Hello,

We sell ready-to-run radio-controlled cars and have them made under contract. Our new 1/24 buggy needs a micro digital servo for its steering, about 200,000 a year counting spares. It is a cheap car, so cost matters more than refinement.

The chassis is fixed. The servo hangs in an opening of 25 × 13.5 mm, with 15 mm free below the mounting face and 36 mm between the walls at its ends. Two M2 screws hold it, 28.4 mm apart on the centre line, with the opening centred between them. The output axis lies on that line, 9.1 mm in from one screw. Our servo saver's hub starts 8.6 mm above the mounting face, and only the output shaft may stand higher. The hub has 25 splines, 4.2 mm across and 0.2 mm deep, over 3.4 mm, and is held by a 2 mm tapping screw. The saver absorbs knocks from the wheels.

The receiver gives 4.8 to 6 V and pulses of 500 to 2,500 µs, which must turn the output from -90° to +90°. At 6 V we need 0.167 N m stalled, for no more than 4.8 W, and 60° in 0.12 s unloaded. It must hold 0.5 kg on a 10 mm arm steadily. Children will drive into kerbs and keep steering, so a stall must not strip it.

The receiver sits beyond the output end and takes a three-way JR plug. Please allow at least 45 mm of free lead. The servo must not disturb the radio. Complete with lead, it may weigh 10 g.

The car runs on carpet and dry ground. Dust should stay out, but water is not a concern. Our name must be readable on the servo's side and top, and the artwork changes between batches.

Regards,
Product management, RC cars

**Design reasoning**

**What the steering asks of a 10 g box**

Half a kilo on a 10 mm arm is 0.5 × 9.81 × 0.010 = 0.049 N m, held steadily. The stall is the hard case: 0.167 N m, or 16.7 N at that arm. It will happen often, so I size the teeth for it.

The power limit allows 0.8 A at 6 V, but the controller needs a little of that, so the motor takes 0.7 A. With strong magnets and thin wire, a small brushed motor at that current gives 1.25 mN m stalled and runs at 19,250 rpm free. If each gear stage passes 90 %, four stages pass 66 %, and the ratio must be at least 0.167 / (0.00125 × 0.656) = 204. The speed target is 500°/s, which caps it at 19,250 × 6 / 500 = 231. I choose 205:1, near the bottom, because speed is then in hand.

**Four stages on two shaft lines**

Three stages would need about 5.9:1 each. Even a wheel of 12 mm pitch diameter, about all the opening could take, leaves a 2.0 mm pinion. Over a 1.2 mm pin that is 0.4 mm up to the pitch line, and teeth of module 0.3 use up nearly all of it. So there are four stages: 55/11, 41/11, 33/9 and 21/7.

Separate shafts in a row would put 4.9 + 3 × 6.4 = 24.1 mm between the motor and the output before adding any radii, and the opening is 25 mm long. Instead the gears stack on two lines 6.4 mm apart: a fixed steel pin, and the shaft of the position sensor under the output. Gears A and C turn on the pin, and gear B on the sensor shaft. The wheels sit 0.25 mm apart in height and each gear has 0.1 mm of end play, so a lifted wheel still clears its neighbour.

The motor has a flat-sided can, 8 × 10 mm and 11.5 mm over its bearings. Lying down, it would need a crown gear in the finest mesh. Standing at the end away from the output, it needs only spur gears. The potentiometer is 9 mm across and stands at the other end with the board beneath it. The pin fits in the 2.8 mm between them. The body comes to about 22.7 × 12.0 mm.

**Teeth that survive a kerb**

Brass gears would be stronger, but the output gear alone is about 0.27 cm³, which is 2.3 g in brass and 0.4 g in PEEK. With this mass limit and price, plastic wins.

The modules grow towards the output: 0.15, 0.25, 0.3 and 0.45. At stall the last mesh carries 0.167 / 0.0048 = 35 N over a shared face of 3.3 mm. With the whole load on the tip of one tooth, I estimate at most 63 MPa at any root, with no notch factor in it. Plain acetal yields at 65 MPa and would leave almost no reserve. All four moulded gears are therefore PEEK, which yields at about 100 MPa. It also swells very little, which matters with only 0.03 mm of backlash. It costs far more than acetal, but the four gears together weigh only 0.7 g. Every root is one full round, and the controller has to cut a stall after 2 s. In that time 4.2 W puts 8.4 J into the motor, or about 7 K averaged over its 2.8 g. The winding heats first, and its rise over repeated stalls has still to be worked out.

The pin is a hardened needle roller of 1.2 × 9.8 mm. The 35 N becomes 38 N along the line of action. Taken at the middle of an 8.5 mm span, that bends the pin to 38 × 8.5 / 4 / 0.17 = 475 MPa, which is modest for bearing steel.

The output turns in a plain bore in the top cover, and lower down on the sensor shaft in the potentiometer's bush. At stall the arm and the mesh together load the upper bore with about 47 N at worst. Over 4.3 × 1.0 mm that is 11 MPa, and it lasts only briefly. A ball bearing would cost more than this duty justifies.

Pressing a hub onto the spline must not crush gear B. The output gear therefore stops on the end of the sensor shaft, and the push passes through the shaft's collar and the potentiometer into the case floor.

**Three shells, and one that swells**

At 200,000 a year the shells and gears are injection moulded, with half a degree of draft on the main walls. The case splits at 3.5 and 13.0 mm above its base. The motor goes in from below and the gears from above, so both ends of the middle case must be open. That case is ABS, which takes up little water, because it sets the shaft centres. One mould half forms all three shaft seats. The gear cavities and these seats are wire-eroded to 0.02 mm, because the contact ratio of the last mesh is only about 1.13.

Wheel C is 10.34 mm across in a body 11.8 mm wide at that height, so the top cover's wall thins to 0.55 mm beside it. Nylon flows into such a wall more easily than ABS, so this one shell is nylon. It swells about 0.7 % as it takes up moisture, which is 0.045 mm over the 6.4 mm centres. The mould is cut small to suit, and the cover is conditioned before it is measured and fitted.

The ears belong to the top cover. At stall the nearer screw takes about 17 N, and 17 / (2.1 × 1.8) is under 5 MPa in its hole.

**Sensing, stopping and wiring**

A 5 kΩ potentiometer costs little and doubles as the lower bearing. It turns 210°. A lug on the output gear meets a rib in the cover at ±95°, just outside the working range and inside the sensor's.

The FR4 board sits up against ledges, and the potentiometer's three pins solder straight into it. An H-bridge drives the motor through two short wires, and a varistor ring in the motor damps brush noise. The flat lead leaves the output end between two ridges 0.7 mm apart. They squeeze its 0.9 mm cores, so a light tug does not reach the solder.

**Putting it together**

The pin is pressed into the middle case, then the motor from below and the potentiometer from above. The board, with its lead and wires already on, goes in from below and is soldered there. Gears A, B and C drop on in that order, the output gear is pressed onto the sensor shaft, and all four are greased. The conditioned top cover follows, then the bottom cover and four 1.0 × 15 mm screws. These bite only about 2.5 mm of nylon, so they are driven lightly.

Two die-cut PET labels carry the artwork, so new artwork needs no change to a mould. The side label bridges both seams and must be slit to open the case. In the car, the whole servo is changed by undoing its two mounting screws, the saver's screw and the plug.

**Against the brief**

- Opening and room: met. The body is 23.0 × 12.1 mm with its label and the fillets under its ears, in 25 × 13.5 mm. It is 13.7 mm deep below the mounting face, of 15 mm, and 32.0 mm over the ears, of 36 mm.
- Screws, output position and spline: met as specified: screws 28.4 mm apart, the axis 14.2 − 5.1 = 9.1 mm from one, and 25 splines, 4.2 mm across and 0.2 mm deep, over 3.4 mm. The horn screw has a 1.6 mm hole, 4.0 mm deep.
- Hub height: met by calculation. The hub rests on the end of the output's journal, 8.6 mm above the mounting face. The cover's collar and the boss over the pin end at 8.2 mm, because level with the hub's underside they could rub on it. I allow 0.1 mm for a cover moulded too high, 0.06 mm for its swelling, and 0.15 mm for the case, sensor and output gear sitting low. Together that is 0.31 mm of the 0.4 mm gap.
- Stall torque: 0.167 N m at 6 V by calculation, with no margin, so to be tested; if it falls short, the motor needs more torque within 0.79 A. At 4.8 V it falls to about 0.134 N m.
- Power: met by calculation. The controller takes about 5 mA, or 0.03 W, so the total is 6 × 0.7 + 0.03 = 4.23 W. A motor of 0.8 A would bring it to 4.83 W, just over the limit.
- Speed: 60 / 563 = 0.107 s at the motor's free speed, against 0.12 s, but not shown yet: gear drag and the run-up from rest must still be worked out. If they take over 0.013 s, the motor has to be faster.
- Steady load: 0.049 N m against a rating of 0.055. That rating is a third of the stall torque, not a heat limit; the motor's temperature at about 0.2 A has to be calculated and tested.
- Surviving a stall: to be tested. This is the weakest point: in PEEK, 100 / 63 leaves room for a notch factor of about 1.6, where plain acetal would leave 1.03. That covers a single stall; fatigue and wear over many stalls are what the test must show.
- Travel: the mechanism allows ±90°. The response to the pulses, and the stall cut-off, depend on controller software still to be written.
- Mass: met at an estimated 9 g against 10 g: 4.5 g for the motor, sensor, pin, screws and plug, 0.7 g for the gears and 3.8 g for the rest.
- Lead: met, with about 53 mm free against 45 mm, and a JR plug.
- Radio noise: to be tested.
- Dust: to be tested. Stepped joints, grease and the side label are the only barriers, and there is no shaft seal.
- Name on side and top: a label is provided on each, but both are still blank. The artwork is to be supplied.
- Cost: not costed. The choices are cheap ones, but the fine cavities, the conditioning, the PEEK and the motor's magnets are not free. They must be priced before release.

One question stays open with the nylon. A cover that dries out completely pulls the upper centres in by 0.045 mm, which can use up most of the 0.03 mm of backlash. A soaked one spreads them and thins the tooth contact. Both extremes need a sum for the air the car will meet, then a test. If the teeth bind or skip, the cover needs a plastic that swells less, such as PA12.

design.py (build123d, millimetres) builds the pieces and their assembly, and ends with product, the parts list, where each made piece names the folder of its shop programs. Its other words: bodies: what moves as one, the first standing still; joins: how the copies of a body hold; joints: a tree, each at 0 in the pose drawn; couples: gears, screws, belts and cables; cables: drawn only; order: each copy with the way it comes from, and how far; show: about six seconds of the product at work; part_of: the larger machine; yearly: how many are made in a year; spec: the ratings, loads, sizes and flows of such a product; drives: what moves each axis; tools: tool points with their payload.

FILE: design.py
"""Micro digital servo: three moulded shells, four spur stages on two shaft lines, one splined output."""
import math
from collections import namedtuple

from build123d import *


# Case, in black ABS. The top cover alone is nylon, sized as conditioned, since its walls beside the wheels are too thin for ABS
length, width, corner_r = 22.5, 11.8, 0.5
wall, draft, edge_r = 1.0, 0.5, 0.2
low_seam, high_seam, roof_z = 3.5, 13.0, 18.6
seam_break = 0.1
lead_in, pin_lead_in, lip_play = 0.3, 0.2, 0.05
clear = 0.2  # between the case and what must not touch it
room_corner_r, inner_r = 0.4, 0.25

# Ears, for two M2 screws
ear_span, ear_width, ear_z, ear_t = 32.0, 10.2, 13.7, 1.8
ear_pitch, ear_hole, root_r = 28.4, 2.1, 0.25

# Gear tower
out_x, centres = 5.1, 6.4
pin_x = out_x - centres
tower_r = width / 2 - 0.08  # all but flush with the drafted side walls
lobe_r, tower_z, waist_r = 3.0, 21.6, 1.0
collar_d, boss_d, collar_h = 6.0, 2.2, 0.3
dimple_x, dimple_d, dimple_depth, pip_d = 0.6, 1.8, 0.2, 0.8  # the cover's pin gate
tower_wall, chamber_r, tower_room_r, lobe_room_r = 0.8, 5.35, 5.25, 2.35
ceiling_z = tower_z - tower_wall

# Case screws, with their heads in the corner notches
notch, notch_depth = 2.7, 0.8
screw_x, screw_y, post_r, ledge_r, step_r = 9.85, 4.5, 1.3, 1.9, 2.2
screw_d, screw_length, screw_pitch, head_d, head_h = 1.0, 15, 0.35, 1.8, 0.45
screw_hole, channel, pilot_d, pilot_depth = 1.15, 1.0, 0.8, 4.6

# Labels
film = 0.1
side_label, side_label_z = (16.6, 11.8), 7.6
top_label, top_label_x = (5.8, 10.2), -7.9
label_r, label_margin, label_sunk = 0.6, 0.1, 0.15

# Teeth: count, module, profile shift, root and outside diameter. 55/11 x 41/11 x 33/9 x 21/7 = 205:1
Teeth = namedtuple("Teeth", "z module shift root_d tip_d")
motor_pinion, a_wheel = Teeth(11, 0.15, 0.45, 1.4, 2.04), Teeth(55, 0.15, -0.77, 7.66, 8.32)
a_pinion, b_wheel = Teeth(11, 0.25, 0.35, 2.36, 3.3), Teeth(41, 0.25, -0.73, 9.4, 10.3)
b_pinion, c_wheel = Teeth(9, 0.3, 0.48, 2.34, 3.52), Teeth(33, 0.3, -0.13, 9.18, 10.34)
c_pinion, out_wheel = Teeth(7, 0.45, 0.33, 2.5, 4.26), Teeth(21, 0.45, -0.11, 8.4, 10.1)
pressure_angle, backlash = 20, 0.03  # each tooth is thinned by half the backlash

# Gear stack, at rest: the face width and underside of each wheel. Lifted by their end play and tilted in their bores, the wheels still clear each other.
end_play, wheel_gap, run_play, press = 0.1, 0.25, 0.03, 0.02
a_face, b_face, c_face, out_face = 0.8, 0.8, 1.6, 3.65
a_z, c_top = 12.9, 20.15
b_z = a_z + a_face + wheel_gap
c_z = b_z + b_face + wheel_gap
out_z = c_z + c_face + wheel_gap
pin_d, pin_length, pin_z, pin_chamfer, pin_room = 1.2, 9.8, 11.55, 0.1, 0.15  # a needle roller, never over its length, with room above it so that the cover shuts on its seam
thrust_d = 2.4
pinion_z, pinion_face = 12.8, 1.3
gate_r, gate_well_d, gate_well_depth = 1.9, 1.2, 0.25  # each gear's gate lies in a well under its wheel
out_gate_r, out_well_d, out_well_depth = 2.7, 1.6, 0.4

# Output shaft. The spline is the car maker's own size, for the servo saver of its buggy.
spline_d, spline_teeth, spline_depth, shaft_top = 4.2, 25, 0.2, 25.7
hub_z = 8.6  # from the mounting face to the hub, which rests on the journal, 0.4 clear of the cover's collar
journal_d, journal_play = 4.3, 0.06
horn_hole, horn_hole_depth = 1.6, 4.0  # for a 2 mm tapping screw
rim_r, land_r, recess = 3.3, 4.0, 1.8
crush, crush_r = 0.04, 0.2  # crush ribs, which take out the play of a fit
travel, stop_angle, lug_angle, stop_play = 90, 95, 30, 0.1

# Motor, flat-sided can 8 x 10, 11.5 long over its bearings
motor_centres = 4.9
motor_x = pin_x - motor_centres
motor_d, motor_flats, can_length, can_edge, motor_z = 10.0, 8.0, 10.6, 0.6, 12.2
nose_d, nose_h, tail_h, motor_shaft_d, knurl_d = 3.6, 0.5, 0.4, 1.0, 1.04
motor_tab_y, motor_tab_h, tab_t = 2.6, 0.4, 0.25
armature_d, armature_length, commutator_d, unit_wall, unit_gap, unit_play, bush_play = 6.6, 6.0, 2.0, 0.8, 0.2, 0.05, 0.02
motor_grip, seat_gap, rib_y, rib_length, rib_r = 2.8, 0.04, 2.0, 6.0, 0.3
plateau_z, lip_break, window_from = 13.7, 3.2, 1.8
motor_end = motor_z - can_length

# Potentiometer. Its bush is the output's lower bearing, and the collar of its shaft takes the thrust.
pot_d, pot_h, pot_shaft_d, pot_flat, pot_flat_length, pot_shaft_top = 9.0, 3.4, 1.3, 1.0, 1.8, 20.5
pot_bush_d, pot_collar_d, pot_collar_h = 3.6, 2.6, 0.3
peg_d, peg_y, wiper_d, wiper_t, cored_d = 1.2, -3.2, 6.4, 1.1, 1.8
pot_pin_d, pot_pin_y, pot_pin_pitch, pot_pin_proud, pot_pin_hole = 0.5, 3.7, 1.27, 0.5, 0.7
pot_grip = 2.2  # the straight part of its seat
pot_z = a_z - clear
pot_floor = pot_z - pot_h

# Board bay and board
divider = 1.1  # the wall between motor and board
bay_x = motor_x + motor_flats / 2 + divider
board_z, board_t, board_play = 4.3, 0.8, 0.15
rest_width, rest_depth = 2.0, 0.7
motor_pad, lead_pad_x, lead_pad_pitch = (1.4, 3.1), 7.45, 1.3
base_gate_x = 3.0

# Lead and plug
core_d, lead_z = 0.9, 3.3
wire_d, ridge_r, lead_grip = 0.5, 0.3, 0.1
lead_sag = [(20, 2.45), (29, 2.4), (41, 2.9)]  # x and z along the lead
plug_x, plug_size, plug_pitch = 64, (14, 7.9, 2.7), 2.54  # JR servo plug
plug_key, plug_socket, plug_entry, plug_latch = 0.7, (12, 0.9, 0.9), (2, 1.5, 1.5), (3.5, 1.5, 0.8)

UP = (Align.CENTER, Align.CENTER, Align.MIN)
DOWN = (Align.CENTER, Align.CENTER, Align.MAX)
lean = math.tan(math.radians(draft))
screw_places = [(sx * screw_x, sy * screw_y) for sx in (-1, 1) for sy in (-1, 1)]
bay_posts = [(x, y) for x, y in screw_places if x > 0]
pot_pins = [(k * pot_pin_pitch, pot_pin_y) for k in (-1, 0, 1)]


def polar(r, angle):
    return r * math.cos(angle), r * math.sin(angle)


def edges_at(shape, z):
    """The edges that lie level at height z."""
    return shape.edges().filter_by(lambda e: all(abs((e @ t).Z - z) < 1e-4 for t in (0, 0.4, 1)))


def gear_outline(teeth):
    """Involute spur teeth, with one full round from flank to flank at each root. A tooth points along +x."""
    z, m, alpha = teeth.z, teeth.module, math.radians(pressure_angle)
    base_r, root_r, tip_r = m * z / 2 * math.cos(alpha), teeth.root_d / 2, teeth.tip_d / 2
    pitch = 2 * math.pi / z

    def half(r):
        roll = math.acos(base_r / r)
        thickness = math.pi / 2 + 2 * teeth.shift * math.tan(alpha) - backlash / (2 * m)
        return thickness / z + math.tan(alpha) - alpha - math.tan(roll) + roll

    def root_under(r):
        roll, gap = math.acos(base_r / r), pitch / 2 - half(r)
        return r * (math.cos(roll) - math.sin(gap)) / math.cos(gap + roll)

    foot_r = min((max(base_r, root_r) + m * k / 200 for k in range(200)), key=lambda r: abs(root_under(r) - root_r))
    radii = [foot_r + (tip_r - foot_r) * t for t in (0, 0.08, 0.25, 0.5, 0.75, 1)]
    with BuildSketch(mode=Mode.PRIVATE) as outline:
        with BuildLine():
            for k in range(z):
                mid = k * pitch
                for side in (-1, 1):
                    Spline([polar(r, mid + side * half(r)) for r in radii])
                ThreePointArc(polar(tip_r, mid - half(tip_r)), polar(tip_r, mid), polar(tip_r, mid + half(tip_r)))
                ThreePointArc(polar(foot_r, mid + half(foot_r)), polar(root_r, mid + pitch / 2), polar(foot_r, mid + pitch - half(foot_r)))
        make_face()
    return outline.sketch


def toothed(teeth, face):
    """A spur gear. The upper ends of its teeth are chamfered: they lead the next gear in, and can't hook the wheel above."""
    top_r = (teeth.tip_d - teeth.module) / 2
    with BuildPart(mode=Mode.PRIVATE) as gear:
        extrude(gear_outline(teeth), amount=face, dir=(0, 0, 1))
        Cone(top_r + face, top_r, face, align=UP, mode=Mode.INTERSECT)
    return gear.part


def sector(inner_r, outer_r, middle, angle):
    """A part of a ring, angle wide about the direction middle."""
    with BuildSketch(mode=Mode.PRIVATE) as outline:
        with BuildLine():
            inner = CenterArc((0, 0), inner_r, middle - angle / 2, angle)
            outer = CenterArc((0, 0), outer_r, middle - angle / 2, angle)
            Line(inner @ 0, outer @ 0)
            Line(inner @ 1, outer @ 1)
        make_face()
    return outline.sketch


def room_outline(inset=0.0, posts=post_r, start_x=wall - length / 2):
    """The plan inside the walls, between the screw posts."""
    with BuildSketch(mode=Mode.PRIVATE) as outline:
        with Locations((start_x + inset, 0)):
            Rectangle(length / 2 - wall - start_x - 2 * inset, width - 2 * (wall + inset), align=(Align.MIN, Align.CENTER))
        with Locations(*screw_places):
            Circle(posts + inset, mode=Mode.SUBTRACT)
        fillet(outline.vertices(), room_corner_r)
    return outline.sketch


def bay_outline(inset=0.0, posts=post_r):
    """The part of that plan that holds the board."""
    return room_outline(inset, posts, bay_x)


def drafted_room(outline, mouth_z, floor_z):
    """The room that a core leaves."""
    mouth = Plane((0, 0, mouth_z), z_dir=(0, 0, floor_z - mouth_z))
    room = extrude(Pos(0, 0, mouth_z) * outline, amount=abs(floor_z - mouth_z), dir=mouth.z_dir, mode=Mode.PRIVATE).solid()
    return room.draft(room.faces().filter_by(Plane.XY, reverse=True), mouth, draft)


def pocket(outline, mouth_z, floor_z):
    """The same, rounded round its floor."""
    room = drafted_room(outline, mouth_z, floor_z)
    return room.fillet(inner_r, edges_at(room, floor_z))


def motor_outline(play=0.0, rib_room=0.0):
    with BuildSketch(mode=Mode.PRIVATE) as outline:
        Circle(motor_d / 2 + play)
        Rectangle(motor_flats + 2 * (play + rib_room), 2 * motor_d, mode=Mode.INTERSECT)
    return outline.sketch


def screw_channels():
    """The two screw holes beside the motor lie open to its pocket."""
    with BuildSketch(mode=Mode.PRIVATE) as outline:
        for y in (-screw_y, screw_y):
            with Locations(Location((-screw_x, y), math.degrees(math.atan2(-y, motor_x + screw_x)))):
                Rectangle(2 * channel, channel, align=(Align.MIN, Align.CENTER))
    return outline.sketch


def lead_notch():
    """The slot for the flat lead. A ridge of the middle case and one of the bottom cover pinch it"""
    with BuildPart(mode=Mode.PRIVATE) as slot:
        with Locations((length / 2 - wall / 2, 0, lead_z)):
            Box(2 * wall, 3 * core_d + 0.1, core_d)
            with Locations(*[(0, 0, side * (core_d / 2 - lead_grip + ridge_r)) for side in (-1, 1)]):
                Cylinder(ridge_r, width, rotation=(90, 0, 0), mode=Mode.SUBTRACT)
    return slot.part


def tower_solid():
    """The tower and its lobe, with a cove at the foot that runs out in the side walls."""
    def foot():
        return edges_at(tower, roof_z).filter_by(lambda e: abs((e @ 0.5).X) < length / 2 and abs((e @ 0.5).Y) < 0.75 * width)

    with BuildPart(mode=Mode.PRIVATE) as tower:
        with Locations((0, 0, roof_z)):
            Box(2 * length, 2 * width, 2 * edge_r, align=DOWN)
        with BuildSketch(Plane.XY.offset(roof_z)) as plan:
            with Locations((out_x, 0)):
                Circle(tower_r)
            SlotCenterPoint((pin_x + centres / 2, 0), (pin_x, 0), 2 * lobe_r)
            fillet(plan.vertices().filter_by(lambda v: pin_x + lobe_r / 3 < v.X < out_x), waist_r)
        extrude(amount=tower_z - roof_z, taper=draft)
        fillet(edges_at(tower, tower_z), edge_r / 2)
        fillet(foot(), edge_r)
        extrude(Pos(0, 0, -wall) * Face(Wire(foot())), amount=tower_z, dir=(0, 0, 1), mode=Mode.INTERSECT)
    return tower.part


def make_top_cover():
    with BuildPart() as cover:
        # Body and tower
        with BuildSketch(Plane.XY.offset(ear_z)) as plan:
            RectangleRounded(length, width, corner_r)
        envelope = extrude(plan.sketch, amount=tower_z - ear_z + 1, taper=draft, mode=Mode.PRIVATE)
        add(envelope)
        split(bisect_by=Plane.XY.offset(roof_z), keep=Keep.BOTTOM)
        fillet(edges_at(cover, roof_z), edge_r)
        add(tower_solid() & envelope)

        # Ears
        with BuildSketch(Plane.XY.offset(ear_z)):
            RectangleRounded(ear_span, ear_width, corner_r)
        ears = extrude(amount=ear_t, taper=2 * draft, mode=Mode.PRIVATE)
        add(ears.fillet(edge_r, edges_at(ears, ear_z + ear_t)))
        on_end_walls = cover.edges().filter_by(lambda e: abs(abs((e @ 0.5).X) - length / 2) < lean * (ear_t + wall))
        fillet(on_end_walls.filter_by(lambda e: abs((e @ 0.5).Y) < ear_width / 2 and (e @ 0.5).Z > ear_z + root_r), root_r)
        extrude(plan.sketch, amount=high_seam - ear_z)
        with BuildSketch(Plane.XZ):
            with Locations((0, ear_z)):
                Rectangle(length + 2 * root_r, root_r, align=(Align.CENTER, Align.MAX))
            with Locations(*[(side * (length / 2 + root_r), ear_z - root_r) for side in (-1, 1)]):
                Circle(root_r, mode=Mode.SUBTRACT)
        extrude(amount=ear_width / 2, both=True)
        with Locations((-ear_pitch / 2, 0, ear_z), (ear_pitch / 2, 0, ear_z)):
            Cylinder(ear_hole / 2, ear_t, align=UP, mode=Mode.SUBTRACT)

        # Dimple, shaft collar and the boss over the pin
        with Locations((dimple_x, 0, tower_z)):
            Cylinder(dimple_d / 2, dimple_depth, align=DOWN, mode=Mode.SUBTRACT)
        with Locations((dimple_x, 0, tower_z - dimple_depth)):
            Cylinder(pip_d / 2, dimple_depth, align=UP)
        with BuildSketch(Plane.XY.offset(tower_z - dimple_depth)):
            with Locations((out_x, 0)):
                Circle(collar_d / 2)
            with Locations((pin_x, 0)):
                Circle(boss_d / 2)
        extrude(amount=dimple_depth + collar_h)
        fillet(edges_at(cover, tower_z + collar_h), edge_r / 2)

        # Recess for the top label
        with BuildSketch(Plane.XY.offset(roof_z)):
            with Locations((top_label_x, 0)):
                RectangleRounded(*(size + 2 * label_margin for size in top_label), label_r + label_margin)
        extrude(amount=-label_sunk, mode=Mode.SUBTRACT)

        # Gear chamber, with the wall thinned beside the wheels
        add(pocket(room_outline(), high_seam, roof_z - wall), mode=Mode.SUBTRACT)
        for x, r, bottom, top in ((pin_x, chamber_r, high_seam, roof_z - wall), (out_x, chamber_r, high_seam, roof_z - wall), (out_x, tower_room_r, roof_z - wall, ceiling_z)):
            with Locations((x, 0, bottom)):
                Cone(r, r - lean * (top - bottom), top - bottom, align=UP, mode=Mode.SUBTRACT)
        with BuildSketch(Plane.XY.offset(roof_z - wall)):
            SlotCenterPoint((pin_x + centres / 2, 0), (pin_x, 0), 2 * lobe_room_r)
        extrude(amount=ceiling_z - roof_z + wall, taper=draft, mode=Mode.SUBTRACT)

        # Pin seat, stop rib, output bearing and screw pilots
        with Locations((pin_x, 0, c_top + end_play)):
            Cylinder(thrust_d / 2, ceiling_z - c_top, align=UP)
            Cylinder(pin_d / 2, pin_z + pin_length + pin_room - c_top - end_play, align=UP, mode=Mode.SUBTRACT)
            Cone(pin_d / 2 + pin_chamfer, pin_d / 2, pin_chamfer, align=UP, mode=Mode.SUBTRACT)
        rib = sector(journal_d / 2 + stop_play, rim_r - stop_play, 180, 360 - 2 * stop_angle - lug_angle)
        extrude(Pos(out_x, 0, ceiling_z) * rib, amount=ceiling_z - (out_z + out_face - recess + clear), dir=(0, 0, -1))
        with Locations((out_x, 0, ceiling_z)):
            Cylinder((journal_d + journal_play) / 2, 2 * wall, align=UP, mode=Mode.SUBTRACT)
            Cone(journal_d / 2 + stop_play, journal_d / 2, stop_play, align=UP, mode=Mode.SUBTRACT)
        with Locations(*[(x, y, high_seam) for x, y in screw_places]):
            Cylinder(pilot_d / 2, pilot_depth, align=UP, mode=Mode.SUBTRACT)
            Cone(screw_hole / 2, pilot_d / 2, lead_in, align=UP, mode=Mode.SUBTRACT)
    return cover.part


def make_middle_case():
    height = high_seam - low_seam
    with BuildPart() as case:
        with BuildSketch(Plane.XY.offset(low_seam)):
            RectangleRounded(length + 2 * lean * height, width + 2 * lean * height, corner_r + lean * height)
        extrude(amount=height, taper=draft)
        chamfer(edges_at(case, high_seam), seam_break)

        # Gear deck: a lip that enters the top cover, broken beside wheel A and the potentiometer, and sunk under wheel A
        extrude(Pos(0, 0, high_seam) * room_outline(lip_play), amount=plateau_z - high_seam)
        chamfer(edges_at(case, plateau_z), lead_in / 2)
        with Locations((pin_x, 0, high_seam), (out_x, 0, high_seam)):
            Box(lip_break, width, wall, align=UP, mode=Mode.SUBTRACT)
        with Locations((pin_x, 0, a_z - clear)):
            Cylinder(a_wheel.tip_d / 2 + clear, 2 * wall, align=UP, mode=Mode.SUBTRACT)
            Cylinder(thrust_d / 2, clear, align=UP)
        with BuildSketch(Plane.XY.offset(a_z - clear)):
            with Locations((pin_x, 0)):
                Circle(a_wheel.tip_d / 2 + clear)
            split(bisect_by=Plane.YZ.offset(pin_x - window_from), keep=Keep.BOTTOM)
        extrude(amount=-nose_h, mode=Mode.SUBTRACT)

        # Motor pocket: drafted, then straight. The motor is pushed in over four crush ribs, and its nose is its pilot
        grip_z = motor_z - motor_grip
        add(drafted_room(Pos(motor_x, 0) * motor_outline(lean * (grip_z - low_seam), seat_gap), low_seam, grip_z), mode=Mode.SUBTRACT)
        seat = extrude(Pos(motor_x, 0, grip_z) * motor_outline(0, seat_gap), amount=motor_grip, mode=Mode.PRIVATE)
        add(seat.chamfer(can_edge, None, edges_at(seat, motor_z)), mode=Mode.SUBTRACT)
        extrude(Pos(0, 0, low_seam) * screw_channels(), amount=motor_z - wall - low_seam, taper=draft, mode=Mode.SUBTRACT)
        with Locations((motor_x, 0, motor_z)):
            with GridLocations(motor_flats + 2 * (seat_gap + rib_r), 2 * rib_y, 2, 2):
                Cone(rib_r, rib_r + seat_gap + crush, rib_length, align=DOWN)
            Cylinder((nose_d - press) / 2, plateau_z - motor_z, align=UP, mode=Mode.SUBTRACT)
            Cone(nose_d / 2 + pin_chamfer, (nose_d - press) / 2, pin_chamfer, align=UP, mode=Mode.SUBTRACT)

        # Board bay: it narrows above the board into three ledges; the corners beside the potentiometer are cored out
        ledge_z, bay_top, cored_h = board_z + board_t, pot_floor - wall, pot_z - pot_floor
        add(drafted_room(bay_outline(-lean * (ledge_z - low_seam)), low_seam, ledge_z), mode=Mode.SUBTRACT)
        with BuildSketch(Plane.XY.offset(ledge_z)):
            add(bay_outline(posts=ledge_r))
            with Locations((bay_x, 0)):
                Rectangle(2 * rest_depth, rest_width, mode=Mode.SUBTRACT)
        extrude(amount=bay_top - ledge_z, taper=draft, mode=Mode.SUBTRACT)
        with Locations(*[(bay_x + wall + clear, side * (width / 2 - 2 * wall - clear), bay_top) for side in (-1, 1)]):
            Cone(cored_d / 2, cored_d / 2 - 2 * lean * cored_h, cored_h, align=UP, mode=Mode.SUBTRACT)

        # Potentiometer seat, open to the deck. Its floor bears every push on the output, and has a hole for the peg and a slot for the pins
        with Locations((out_x, 0, pot_floor)):
            Cylinder((pot_d - press) / 2, pot_grip, align=UP, mode=Mode.SUBTRACT)
        with Locations((out_x, 0, pot_floor + pot_grip)):
            Cone((pot_d - press) / 2, (pot_d + lead_in) / 2, plateau_z - pot_floor - pot_grip, align=UP, mode=Mode.SUBTRACT)
        with BuildSketch(Plane.XY.offset(pot_floor)):
            with Locations((out_x, peg_y)):
                Circle((peg_d + run_play) / 2)
            with Locations((out_x, pot_pin_y)):
                SlotCenterToCenter(2 * pot_pin_pitch, pot_pin_d + 2 * lead_in)
        extrude(amount=-wall, mode=Mode.SUBTRACT)

        # Pin seat, screw holes and the notch for the lead
        with Locations((pin_x, 0, a_z)):
            Cylinder((pin_d - press) / 2, a_z - pin_z, align=DOWN, mode=Mode.SUBTRACT)
            Cone((pin_d - press) / 2, pin_d / 2 + pin_chamfer, pin_chamfer, align=DOWN, mode=Mode.SUBTRACT)
        with Locations(*[(x, y, low_seam) for x, y in screw_places]):
            Cone(screw_hole / 2 + lean * height, screw_hole / 2, height, align=UP, mode=Mode.SUBTRACT)
        add(lead_notch(), mode=Mode.SUBTRACT)
    return case.part


def make_bottom_cover():
    step_z, lip_z = motor_end - clear, board_z - end_play
    flare = lean * (high_seam - 2 * low_seam)  # its rim is flush with the middle case
    with BuildPart() as cover:
        with BuildSketch(Plane.XY):
            RectangleRounded(length + 2 * flare, width + 2 * flare, corner_r + flare)
        extrude(amount=low_seam, taper=-draft)
        chamfer(edges_at(cover, low_seam), seam_break)
        with BuildSketch(Plane.XY):
            with Locations(*[(math.copysign(length / 2, x), math.copysign(width / 2, y)) for x, y in screw_places]):
                RectangleRounded(2 * notch, 2 * notch, post_r)
        extrude(amount=notch_depth, mode=Mode.SUBTRACT)
        rim = edges_at(cover, notch_depth).filter_by(lambda e: abs((e @ 0.5).X) > length / 2 - edge_r or abs((e @ 0.5).Y) > width / 2 - edge_r)
        fillet(edges_at(cover, 0) + rim, edge_r)

        # The gate lies in a dimple of the underside
        with Locations((base_gate_x, 0, 0)):
            Cylinder(dimple_d / 2, dimple_depth, align=UP, mode=Mode.SUBTRACT)

        # Tray. Two crush pips on its corner steps hold the motor up against the deck
        add(pocket(room_outline(posts=step_r), low_seam, wall), mode=Mode.SUBTRACT)
        with BuildSketch(Plane.XY.offset(step_z)):
            add(room_outline())
            with Locations((motor_x, 0)):
                add(motor_outline(seat_gap))
            add(screw_channels())
            with Locations(*bay_posts):
                Circle(step_r, mode=Mode.SUBTRACT)
        extrude(amount=low_seam, mode=Mode.SUBTRACT)
        toward_post = math.atan2(screw_y, -screw_x - motor_x)
        with Locations((motor_x, 0, step_z)):
            with Locations(*[polar(motor_d / 2 - can_edge, side * toward_post) for side in (-1, 1)]):
                Cone(2 * crush_r, crush_r, clear + crush, align=UP)

        # Three lips enter the middle case and shut the board in under its ledges
        with BuildSketch(Plane.XY.offset(low_seam)):
            with Locations(*bay_posts):
                Circle(step_r)
            add(bay_outline(lip_play), mode=Mode.INTERSECT)
        extrude(amount=lip_z - low_seam)
        with Locations((bay_x + lip_play, 0, wall)):
            Box(wall, rest_width, lip_z - wall, align=(Align.MIN, Align.CENTER, Align.MIN))
        chamfer(edges_at(cover, lip_z), lead_in / 2)

        with Locations(*[(x, y, notch_depth) for x, y in screw_places]):
            Cylinder(screw_hole / 2, low_seam, align=UP, mode=Mode.SUBTRACT)
        add(lead_notch(), mode=Mode.SUBTRACT)
    return cover.part


def compound_gear(wheel, face, pinion, height, shaft_d):
    """A wheel with its pinion on top, which runs loose on a shaft"""
    bore_r = (shaft_d + run_play) / 2
    with BuildPart() as gear:
        add(toothed(wheel, face))
        add(toothed(pinion, height))
        Cylinder(bore_r, height, align=UP, mode=Mode.SUBTRACT)
        Cone(bore_r + lead_in / 2, bore_r, lead_in / 2, align=UP, mode=Mode.SUBTRACT)
        with Locations((gate_r, 0, 0)):
            Cone(gate_well_d / 2, gate_well_d / 2 - gate_well_depth / 2, gate_well_depth, align=UP, mode=Mode.SUBTRACT)
    return gear.part


def make_gear_a():
    return compound_gear(a_wheel, a_face, a_pinion, c_z - a_z, pin_d)


def make_gear_b():
    return compound_gear(b_wheel, b_face, b_pinion, out_z - end_play - b_z, pot_shaft_d)


def make_gear_c():
    return compound_gear(c_wheel, c_face, c_pinion, c_top - c_z, pin_d)


def make_output_gear():
    land_z, spline_z, top = ceiling_z - end_play - out_z, ear_z + hub_z - out_z, shaft_top - out_z
    bore_r, bore_depth, key_length = pot_shaft_d / 2, pot_shaft_top - out_z, pot_flat_length - clear
    with BuildPart() as gear:
        # Wheel, with a thrust land on its rim; the stop lug bridges the recess, and the gate lies in a well opposite it
        add(toothed(out_wheel, out_face))
        with BuildSketch(Plane.XY.offset(out_face)):
            Circle(land_r)
            Circle(rim_r, mode=Mode.SUBTRACT)
        extrude(amount=land_z - out_face)
        extrude(Pos(0, 0, out_face) * sector(journal_d / 2, rim_r, 180, 360 - lug_angle), amount=recess, dir=(0, 0, -1), mode=Mode.SUBTRACT)
        fillet(edges_at(gear, out_face - recess), stop_play)
        with Locations((-out_gate_r, 0, 0)):
            Cone(out_well_d / 2, out_well_d / 2 - out_well_depth / 2, out_well_depth, align=UP, mode=Mode.SUBTRACT)

        # Journal and spline
        with Locations((0, 0, out_face)):
            Cylinder(journal_d / 2, spline_z - out_face, align=UP)
        with BuildPart():
            with BuildSketch(Plane.XY.offset(spline_z)):
                step = 2 * math.pi / spline_teeth
                tooth = ((-0.44, spline_depth), (-0.1, 0), (0.1, 0), (0.44, spline_depth))
                Polygon([polar(spline_d / 2 - sunk, (k + t) * step) for k in range(spline_teeth) for t, sunk in tooth], align=None)
            extrude(amount=top - spline_z)
            with Locations((0, 0, top)):
                Cone(spline_d / 2 - lead_in + top, spline_d / 2 - lead_in, top, align=DOWN, mode=Mode.INTERSECT)

        # Horn screw hole
        with Locations((0, 0, top)):
            Cylinder(horn_hole / 2, horn_hole_depth, align=DOWN, mode=Mode.SUBTRACT)
            Cone(horn_hole / 2, horn_hole / 2 + pin_lead_in, pin_lead_in, align=DOWN, mode=Mode.SUBTRACT)

        # The bore fits the sensor shaft all round and stops on its end, clear of gear B. Deep in it is a key with two crush ribs
        Cylinder(bore_r, bore_depth - key_length, align=UP, mode=Mode.SUBTRACT)
        Cone(bore_r + pin_lead_in, bore_r, pin_lead_in, align=UP, mode=Mode.SUBTRACT)
        with BuildSketch(Plane.XY.offset(bore_depth)):
            Circle(bore_r)
            split(bisect_by=Plane.YZ.offset(pot_flat - bore_r), keep=Keep.BOTTOM)
            with Locations(*[(pot_flat - bore_r - crush + crush_r, side * bore_r / 2) for side in (-1, 1)]):
                Circle(crush_r, mode=Mode.SUBTRACT)
        extrude(amount=-key_length, mode=Mode.SUBTRACT)
    return gear.part


def make_motor_pinion():
    """Brass, pressed on by the motor's maker. It has no collar, so it passes the pilot hole and traps no gear"""
    bore_r = motor_shaft_d / 2
    with BuildPart() as pinion:
        add(toothed(motor_pinion, pinion_face))
        Cylinder(bore_r, pinion_face, align=UP, mode=Mode.SUBTRACT)
        Cone(bore_r + pin_chamfer, bore_r, pin_chamfer, align=UP, mode=Mode.SUBTRACT)
    return pinion.part


def make_control_board():
    with BuildPart() as board:
        extrude(bay_outline(board_play), amount=board_t, dir=(0, 0, 1))
        with Locations(*[(out_x + x, y, 0) for x, y in pot_pins]):
            Cylinder(pot_pin_hole / 2, board_t, align=UP, mode=Mode.SUBTRACT)
    return board.part


def label_blank(size):
    with BuildPart() as label:
        with BuildSketch():
            RectangleRounded(*size, label_r)
        extrude(amount=film)
    return label.part


def make_side_label():
    return label_blank(side_label)


def make_top_label():
    return label_blank(top_label)


def make_motor_can():
    """The fixed part of the motor: can with magnets, both bushes and two solder tabs, bent flat. Its face is z = 0."""
    with BuildPart() as can:
        extrude(motor_outline(), amount=can_length, dir=(0, 0, -1))
        chamfer(edges_at(can, 0), can_edge)
        Cylinder(nose_d / 2, nose_h, align=UP)
        with Locations((0, 0, -can_length)):
            Cylinder(nose_d / 2, tail_h, align=DOWN)
        with Locations(*[(0, side * motor_tab_y, -can_length) for side in (-1, 1)]):
            Box(5 * tab_t, 3 * tab_t, motor_tab_h, align=DOWN)
        with Locations((0, 0, -unit_wall)):
            Cylinder(armature_d / 2 + unit_gap, can_length - 2 * unit_wall, align=DOWN, mode=Mode.SUBTRACT)
        with Locations((0, 0, nose_h)):
            Cylinder((motor_shaft_d + bush_play) / 2, nose_h + can_length + tail_h, align=DOWN, mode=Mode.SUBTRACT)
    return can.part


def make_motor_rotor():
    """Its moving part: knurled shaft, commutator and three-pole armature."""
    bottom, top = -can_length - tail_h - unit_play, pinion_z + pinion_face - motor_z
    with BuildPart() as rotor:
        with Locations((0, 0, bottom)):
            Cylinder(motor_shaft_d / 2, top - bottom, align=UP)
        chamfer(rotor.edges().filter_by(GeomType.CIRCLE), pin_chamfer)
        with Locations((0, 0, top - pin_chamfer)):
            Cylinder(knurl_d / 2, pinion_face - 2 * pin_chamfer, align=DOWN)  # a straight knurl, drawn plain
        with Locations((0, 0, -unit_wall - unit_play)):
            Cylinder(commutator_d / 2, can_length - 2 * (unit_wall + unit_play), align=DOWN)
        with BuildSketch(Plane.XY.offset(-2 * unit_wall)):
            Circle(armature_d / 2)
            with PolarLocations(armature_d / 2, 3):
                SlotOverall(armature_d / 2, unit_wall, mode=Mode.SUBTRACT)
        extrude(amount=-armature_length)
    return rotor.part


def make_pot_body():
    """The fixed part of the potentiometer, with its bush, its clocking peg and three pins for the board. Its face is z = 0."""
    bush_h = b_z - pot_collar_h - pot_z
    with BuildPart() as body:
        Cylinder(pot_d / 2, pot_h, align=DOWN)
        chamfer(body.edges().filter_by(GeomType.CIRCLE), edge_r)
        Cylinder(pot_bush_d / 2, bush_h, align=UP)
        with Locations((0, peg_y, -pot_h)):
            Cylinder(peg_d / 2, wall, align=DOWN)
        chamfer(edges_at(body, -pot_h - wall), pin_lead_in)
        with Locations(*[(x, y, -pot_h) for x, y in pot_pins]):
            Cylinder(pot_pin_d / 2, pot_floor - board_z + pot_pin_proud, align=DOWN)
        with Locations((0, 0, -unit_wall)):
            Cylinder(wiper_d / 2 + unit_gap, wiper_t + unit_play + unit_gap, align=DOWN, mode=Mode.SUBTRACT)
        with Locations((0, 0, bush_h)):
            Cylinder((pot_shaft_d + bush_play) / 2, pot_h + bush_h, align=DOWN, mode=Mode.SUBTRACT)
    return body.part


def make_pot_shaft():
    """Its moving part: the wiper disc on a stainless shaft. Gear B stands on its collar, and only its tip is flatted."""
    with BuildPart() as shaft:
        with Locations((0, 0, unit_gap - pot_h)):
            Cylinder(pot_shaft_d / 2, pot_shaft_top - pot_floor - unit_gap, align=UP)
        with Locations((pot_flat - pot_shaft_d / 2, 0, pot_shaft_top - pot_flat_length - pot_z)):
            Box(pot_shaft_d, pot_shaft_d, pot_flat_length, align=(Align.MIN, Align.CENTER, Align.MIN), mode=Mode.SUBTRACT)
        chamfer(edges_at(shaft, pot_shaft_top - pot_z), pin_chamfer)
        with Locations((0, 0, b_z - pot_z)):
            Cylinder(pot_collar_d / 2, pot_collar_h, align=DOWN)
        with Locations((0, 0, -unit_wall - unit_play)):
            Cylinder(wiper_d / 2, wiper_t, align=DOWN)
    return shaft.part


def make_gear_pin():
    with BuildPart() as pin:
        Cylinder(pin_d / 2, pin_length, align=UP)
        chamfer(pin.edges().filter_by(GeomType.CIRCLE), pin_chamfer)
    return pin.part


def make_case_screw():
    with BuildPart() as screw:
        Cylinder(head_d / 2, head_h, align=UP)
        fillet(edges_at(screw, head_h), 0.6 * head_h)
        Cylinder(screw_d / 2, screw_length, align=DOWN)
        chamfer(edges_at(screw, -screw_length), screw_d / 5)
        with BuildSketch(Plane.XY.offset(head_h)):
            for angle in (0, 90):
                Rectangle(0.6 * head_d, screw_d / 4, rotation=angle)
        extrude(amount=-0.8 * head_h, mode=Mode.SUBTRACT)
    return screw.part


def make_plug():
    """JR servo plug: three sockets for 0.64 pins at 2.54, keyed by two bevels. The lead enters at x = 0."""
    long, wide, high = plug_size
    with BuildPart() as plug:
        Box(long, wide, high, align=(Align.MIN, Align.CENTER, Align.MIN))
        chamfer(edges_at(plug, 0).filter_by(Axis.X), plug_key)
        for k in (-1, 0, 1):
            with Locations((long, k * plug_pitch, high / 2)):
                Box(*plug_socket, mode=Mode.SUBTRACT)
            with Locations((0, k * plug_pitch, high / 2)):
                Box(*plug_entry, mode=Mode.SUBTRACT)
            with Locations((0.65 * long, k * plug_pitch, high)):
                Box(*plug_latch, mode=Mode.SUBTRACT)
    return plug.part


if __name__ == "__main__":
    case_screw = make_case_screw()
    assembly = Compound(children=[
        Location() * make_middle_case(),  # Middle case-1
        Location() * make_top_cover(),  # Top cover-1
        Location() * make_bottom_cover(),  # Bottom cover-1
        Location((out_x, 0, out_z)) * make_output_gear(),  # Output gear-1
        Location((pin_x, 0, c_z)) * make_gear_c(),  # Gear C-1
        Location((out_x, 0, b_z)) * make_gear_b(),  # Gear B-1
        Location((pin_x, 0, a_z)) * make_gear_a(),  # Gear A-1
        Location((motor_x, 0, pinion_z)) * make_motor_pinion(),  # Motor pinion-1
        Location((pin_x, 0, pin_z)) * make_gear_pin(),  # Gear pin-1
        Location((motor_x, 0, motor_z)) * make_motor_can(),  # Motor can-1
        Location((motor_x, 0, motor_z)) * make_motor_rotor(),  # Motor rotor-1
        Location((out_x, 0, pot_z)) * make_pot_body(),  # Potentiometer body-1
        Location((out_x, 0, pot_z)) * make_pot_shaft(),  # Potentiometer shaft-1
        Location((0, 0, board_z)) * make_control_board(),  # Control board-1
        *[Location((x, y, notch_depth), (180, 0, 0)) * case_screw for x, y in screw_places],  # Case screw
        Location((0, -width / 2 - lean * (high_seam - side_label_z), side_label_z), (90 - draft, 0, 0)) * make_side_label(),  # Side label-1
        Location((top_label_x, 0, roof_z - label_sunk)) * make_top_label(),  # Top label-1
        Location((plug_x, 0, 0)) * make_plug(),  # Plug-1
    ])

ALONG, BACK, FRONT, ABOVE, BELOW = [1, 0, 0], [-1, 0, 0], [0, -1, 0], [0, 0, 1], [0, 0, -1]


def lead_core(k, colour):
    """One core of the flat lead, from its pad under the board through the notch to the plug."""
    y = k * core_d
    return {"d": core_d, "finish": colour + " plastic", "through": [
        ["case", [lead_pad_x, k * lead_pad_pitch, board_z - core_d / 2], ALONG],
        ["case", [length / 2 - wall - 0.3, y, lead_z], ALONG],
        ["case", [length / 2 + 0.3, y, lead_z], ALONG],
        *[["case", [x, y, z], ALONG] for x, z in lead_sag],
        ["case", [plug_x - 8, y, plug_size[2] / 2], ALONG],
        ["case", [plug_x + 1, k * plug_pitch, plug_size[2] / 2], ALONG]]}


def motor_wire(side):
    """From a tab of the motor along the floor, then up in a slack loop and back to its pad under the board."""
    pad_x, pad_y, pad_z = motor_pad[0], side * motor_pad[1], board_z - wire_d / 2
    turn_x, turn_r = pad_x + wall, 3 * wire_d
    floor_y, floor_z = pad_y - side * turn_r, (wall + motor_end) / 2
    return {"d": wire_d, "finish": "white plastic", "through": [
        ["case", [motor_x, side * motor_tab_y, floor_z], ALONG],
        ["case", [turn_x, floor_y, floor_z], ALONG],
        ["case", [turn_x + turn_r, (floor_y + pad_y) / 2, (floor_z + pad_z) / 2], [0, pad_y - floor_y, pad_z - floor_z]],
        ["case", [turn_x, pad_y, pad_z], BACK],
        ["case", [pad_x, pad_y, pad_z], BACK]]}


MOTOR = "brushed DC micro motor 8 x 10 x 11.5 over its bearings, with a brass pinion of 11 teeth, module 0.15, on its knurled 1 mm shaft, 6 V, 19250 rpm, 0.7 A and 1.25 mN m stalled, varistor ring against brush noise"
SENSOR = "servo potentiometer 5 kOhm, 9 mm, 210 degrees, 1.3 mm stainless shaft with thrust collar, board pins"
STALL = 0.167  # N m at 6 V and 0.7 A: 1.25 mN m x 205 x 0.9 a stage; 0.134 at 4.8 V

product = {
    "name": "Micro digital servo",
    "yearly": 200000,
    # The gears, and the seats of the three shafts in one mould half, come from wire-eroded cavities that hold 0.02, as is usual in servos. The train runs in grease.
    "pieces": {
        "Middle case": {"folder": "middle_case", "material": "ABS", "finish": "black plastic"},
        "Top cover": {"folder": "top_cover", "material": "PA6", "finish": "black plastic"},
        "Bottom cover": {"folder": "bottom_cover", "material": "ABS", "finish": "black plastic"},
        "Output gear": {"folder": "output_gear", "material": "PEEK", "finish": "#c2ae8c plastic"},
        "Gear C": {"folder": "gear_c", "material": "PEEK", "finish": "#c2ae8c plastic"},
        "Gear B": {"folder": "gear_b", "material": "PEEK", "finish": "#c2ae8c plastic"},
        "Gear A": {"folder": "gear_a", "material": "PEEK", "finish": "#c2ae8c plastic"},
        "Control board": {"folder": "control_board", "material": "FR4", "finish": "green plastic"},
        "Side label": {"folder": "side_label", "material": "PET", "finish": "#303030 plastic"},
        "Top label": {"folder": "top_label", "material": "PET", "finish": "#303030 plastic"},
        "Gear pin": {"bought": "hardened and ground needle roller 1.2 x 9.8, length h13", "material": "bearing steel 100Cr6", "finish": "steel", "grams": 0.09},
        "Motor can": {"bought": MOTOR, "material": "steel", "finish": "zinc steel", "grams": 2.0},
        "Motor rotor": {"bought": MOTOR, "material": "steel", "finish": "copper", "grams": 0.8},
        "Motor pinion": {"bought": MOTOR, "material": "brass", "finish": "brass", "grams": 0.02},
        "Potentiometer body": {"bought": SENSOR, "material": "bakelite", "finish": "black plastic", "grams": 0.5},
        "Potentiometer shaft": {"bought": SENSOR, "material": "stainless steel 303", "finish": "steel", "grams": 0.2},
        "Case screw": {"bought": "thread-forming micro screw 1.0 x 15, cross pan head, zinc plated", "material": "steel", "finish": "zinc steel", "grams": 0.1,
                       "threads": [{"male": True, "d": screw_d, "pitch": -screw_pitch, "from": [0, 0, 0], "to": [0, 0, -screw_length]}]},
        "Plug": {"bought": "JR servo plug, 3-way 2.54, 3 A, crimped on a flat 28 AWG lead", "material": "PA6", "finish": "black plastic", "grams": 0.5},
    },
    "bodies": {
        "case": ["Middle case-1"],
        "output": ["Output gear-1", "Potentiometer shaft-1"],
        "gear C": ["Gear C-1"],
        "gear B": ["Gear B-1"],
        "gear A": ["Gear A-1"],
        "rotor": ["Motor rotor-1", "Motor pinion-1"],
    },
    "joins": [
        ["Gear pin-1", "Middle case-1", "press"],  # shut in between two blind seats
        ["Motor can-1", "Middle case-1", "press"],  # by its nose and four crush ribs; the bottom cover backs it
        ["Potentiometer body-1", "Middle case-1", "press"],  # it stands on the floor of its seat, and the peg clocks it
        ["Potentiometer body-1", "Control board-1", "solder"],  # its three pins
        ["Motor pinion-1", "Motor rotor-1", "press"],  # the knurl carries the torque
        ["Output gear-1", "Potentiometer shaft-1", "press"],  # on the flat and two crush ribs
        ["Side label-1", "Middle case-1", "glue"],  # it also sticks to both covers, and is slit to open them
        ["Top label-1", "Top cover-1", "glue"],
    ],
    # The controller works the output through +-90 degrees; at +-95 the gear's lug meets the rib in the top cover.
    "joints": [
        {"name": "output", "type": "hinge", "on": "case", "moves": "output", "at": [out_x, 0, tower_z], "axis": ABOVE, "range": [-travel, travel]},
        {"name": "gear C", "type": "hinge", "on": "case", "moves": "gear C", "at": [pin_x, 0, c_z + c_face], "axis": ABOVE},
        # Gear B runs on the sensor shaft, which turns with the output; its hinge stands on the case
        {"name": "gear B", "type": "hinge", "on": "case", "moves": "gear B", "at": [out_x, 0, b_z + b_face], "axis": ABOVE},
        {"name": "gear A", "type": "hinge", "on": "case", "moves": "gear A", "at": [pin_x, 0, a_z + a_face], "axis": ABOVE},
        {"name": "rotor", "type": "hinge", "on": "case", "moves": "rotor", "at": [motor_x, 0, motor_z], "axis": ABOVE},
    ],
    "couples": [
        {"follows": "gear C", "drive": "output", "ratio": -out_wheel.z / c_pinion.z, "between": ["Gear C-1", "Output gear-1"]},
        {"follows": "gear B", "drive": "gear C", "ratio": -c_wheel.z / b_pinion.z, "between": ["Gear B-1", "Gear C-1"]},
        {"follows": "gear A", "drive": "gear B", "ratio": -b_wheel.z / a_pinion.z, "between": ["Gear A-1", "Gear B-1"]},
        {"follows": "rotor", "drive": "gear A", "ratio": -a_wheel.z / motor_pinion.z, "between": ["Motor pinion-1", "Gear A-1"]},
    ],
    # It holds a third of the stall torque steadily. Unloaded: 19250 rpm / 205 = 563 degrees a second.
    # A full stall on the tip of one tooth bends no root past 63 MPa, against PEEK's yield of about 100. Knocks from the wheels are for the car's servo saver.
    "drives": [{"joint": "output", "by": ["Motor can-1", "Motor rotor-1"], "rated": 0.055, "peak": STALL, "speed": 563, "brake": False}],
    # The payload acts on the car's horn at 10 mm, 0.049 N m; it stands on the spline's axis
    "tools": [{"on": "Output gear-1", "at": [out_x, 0, shaft_top], "payload_kg": 0.5}],
    # Rails: 4.8 to 6 V, 0.7 A stalled, from the receiver by the red and brown cores to J1; 3.3 V, 5 mA, from regulator U2.
    # Signal: orange core to J1, through R1 to controller U1.
    # Motor: H-bridge Q1 to Q4 (5 A), with braking; Q5 and Q6 interlock it, and its gate network gives the dead time; two white wires from the pads J2.
    # Potentiometer: 3.3 V, wiper to U1 and ground, by its own pins in the holes RV1.
    # There is no holding brake and no stop button: the motor stops when the supply is taken away.
    # U1's program closes the loop, brakes before it reverses and cuts a stall after 2 s; it isn't part of this design
    "cables": [lead_core(-1, "#6b4034"), lead_core(0, "#d81e3c"), lead_core(1, "#e08a14"), motor_wire(-1), motor_wire(1)],
    # The board comes with the lead and both motor wires on it. Once it is on its ledges, the three pins and the motor's two tabs are soldered from the open underside.
    # The top cover is moulded under size and swells to its drawn size; it is fitted conditioned.
    # The gears are greased before the top cover goes on. Soldering and greasing aren't steps
    "order": [
        {"put": ["Middle case-1"]},
        {"put": ["Gear pin-1"], "from": ABOVE, "travel": 12},
        {"put": ["Motor can-1", "Motor rotor-1", "Motor pinion-1"], "from": BELOW, "travel": 16},
        {"put": ["Potentiometer body-1", "Potentiometer shaft-1"], "from": ABOVE, "travel": 20},
        {"put": ["Control board-1"], "from": BELOW, "travel": 8},
        {"put": ["Plug-1"], "from": ALONG, "travel": 10},
        {"put": ["Gear A-1"], "from": ABOVE, "travel": 10},
        {"put": ["Gear B-1"], "from": ABOVE, "travel": 10},
        {"put": ["Gear C-1"], "from": ABOVE, "travel": 10},
        {"put": ["Output gear-1"], "from": ABOVE, "travel": 10},
        {"put": ["Top cover-1"], "from": ABOVE, "travel": 15},
        {"put": ["Bottom cover-1"], "from": BELOW, "travel": 8},
        {"put": [f"Case screw-{k}" for k in (1, 2, 3, 4)], "from": BELOW, "travel": 18},
        {"put": ["Side label-1"], "from": FRONT, "travel": 6},
        {"put": ["Top label-1"], "from": ABOVE, "travel": 10},
    ],
    "show": [
        {"move": {"output": travel}, "seconds": 1.2},
        {"move": {"output": -travel}, "seconds": 2},
        {"move": {"output": 35}, "seconds": 1.2},
        {"move": {"output": -35}, "seconds": 0.9},
        {"move": {"output": 0}, "seconds": 0.7},
    ],
    "spec": {"grams": 9, "volts": 6, "watts": 4.23, "loads": [{"joint": "output", "newton_metres": STALL}]},
    "part_of": "1/24 radio-controlled buggy",
}
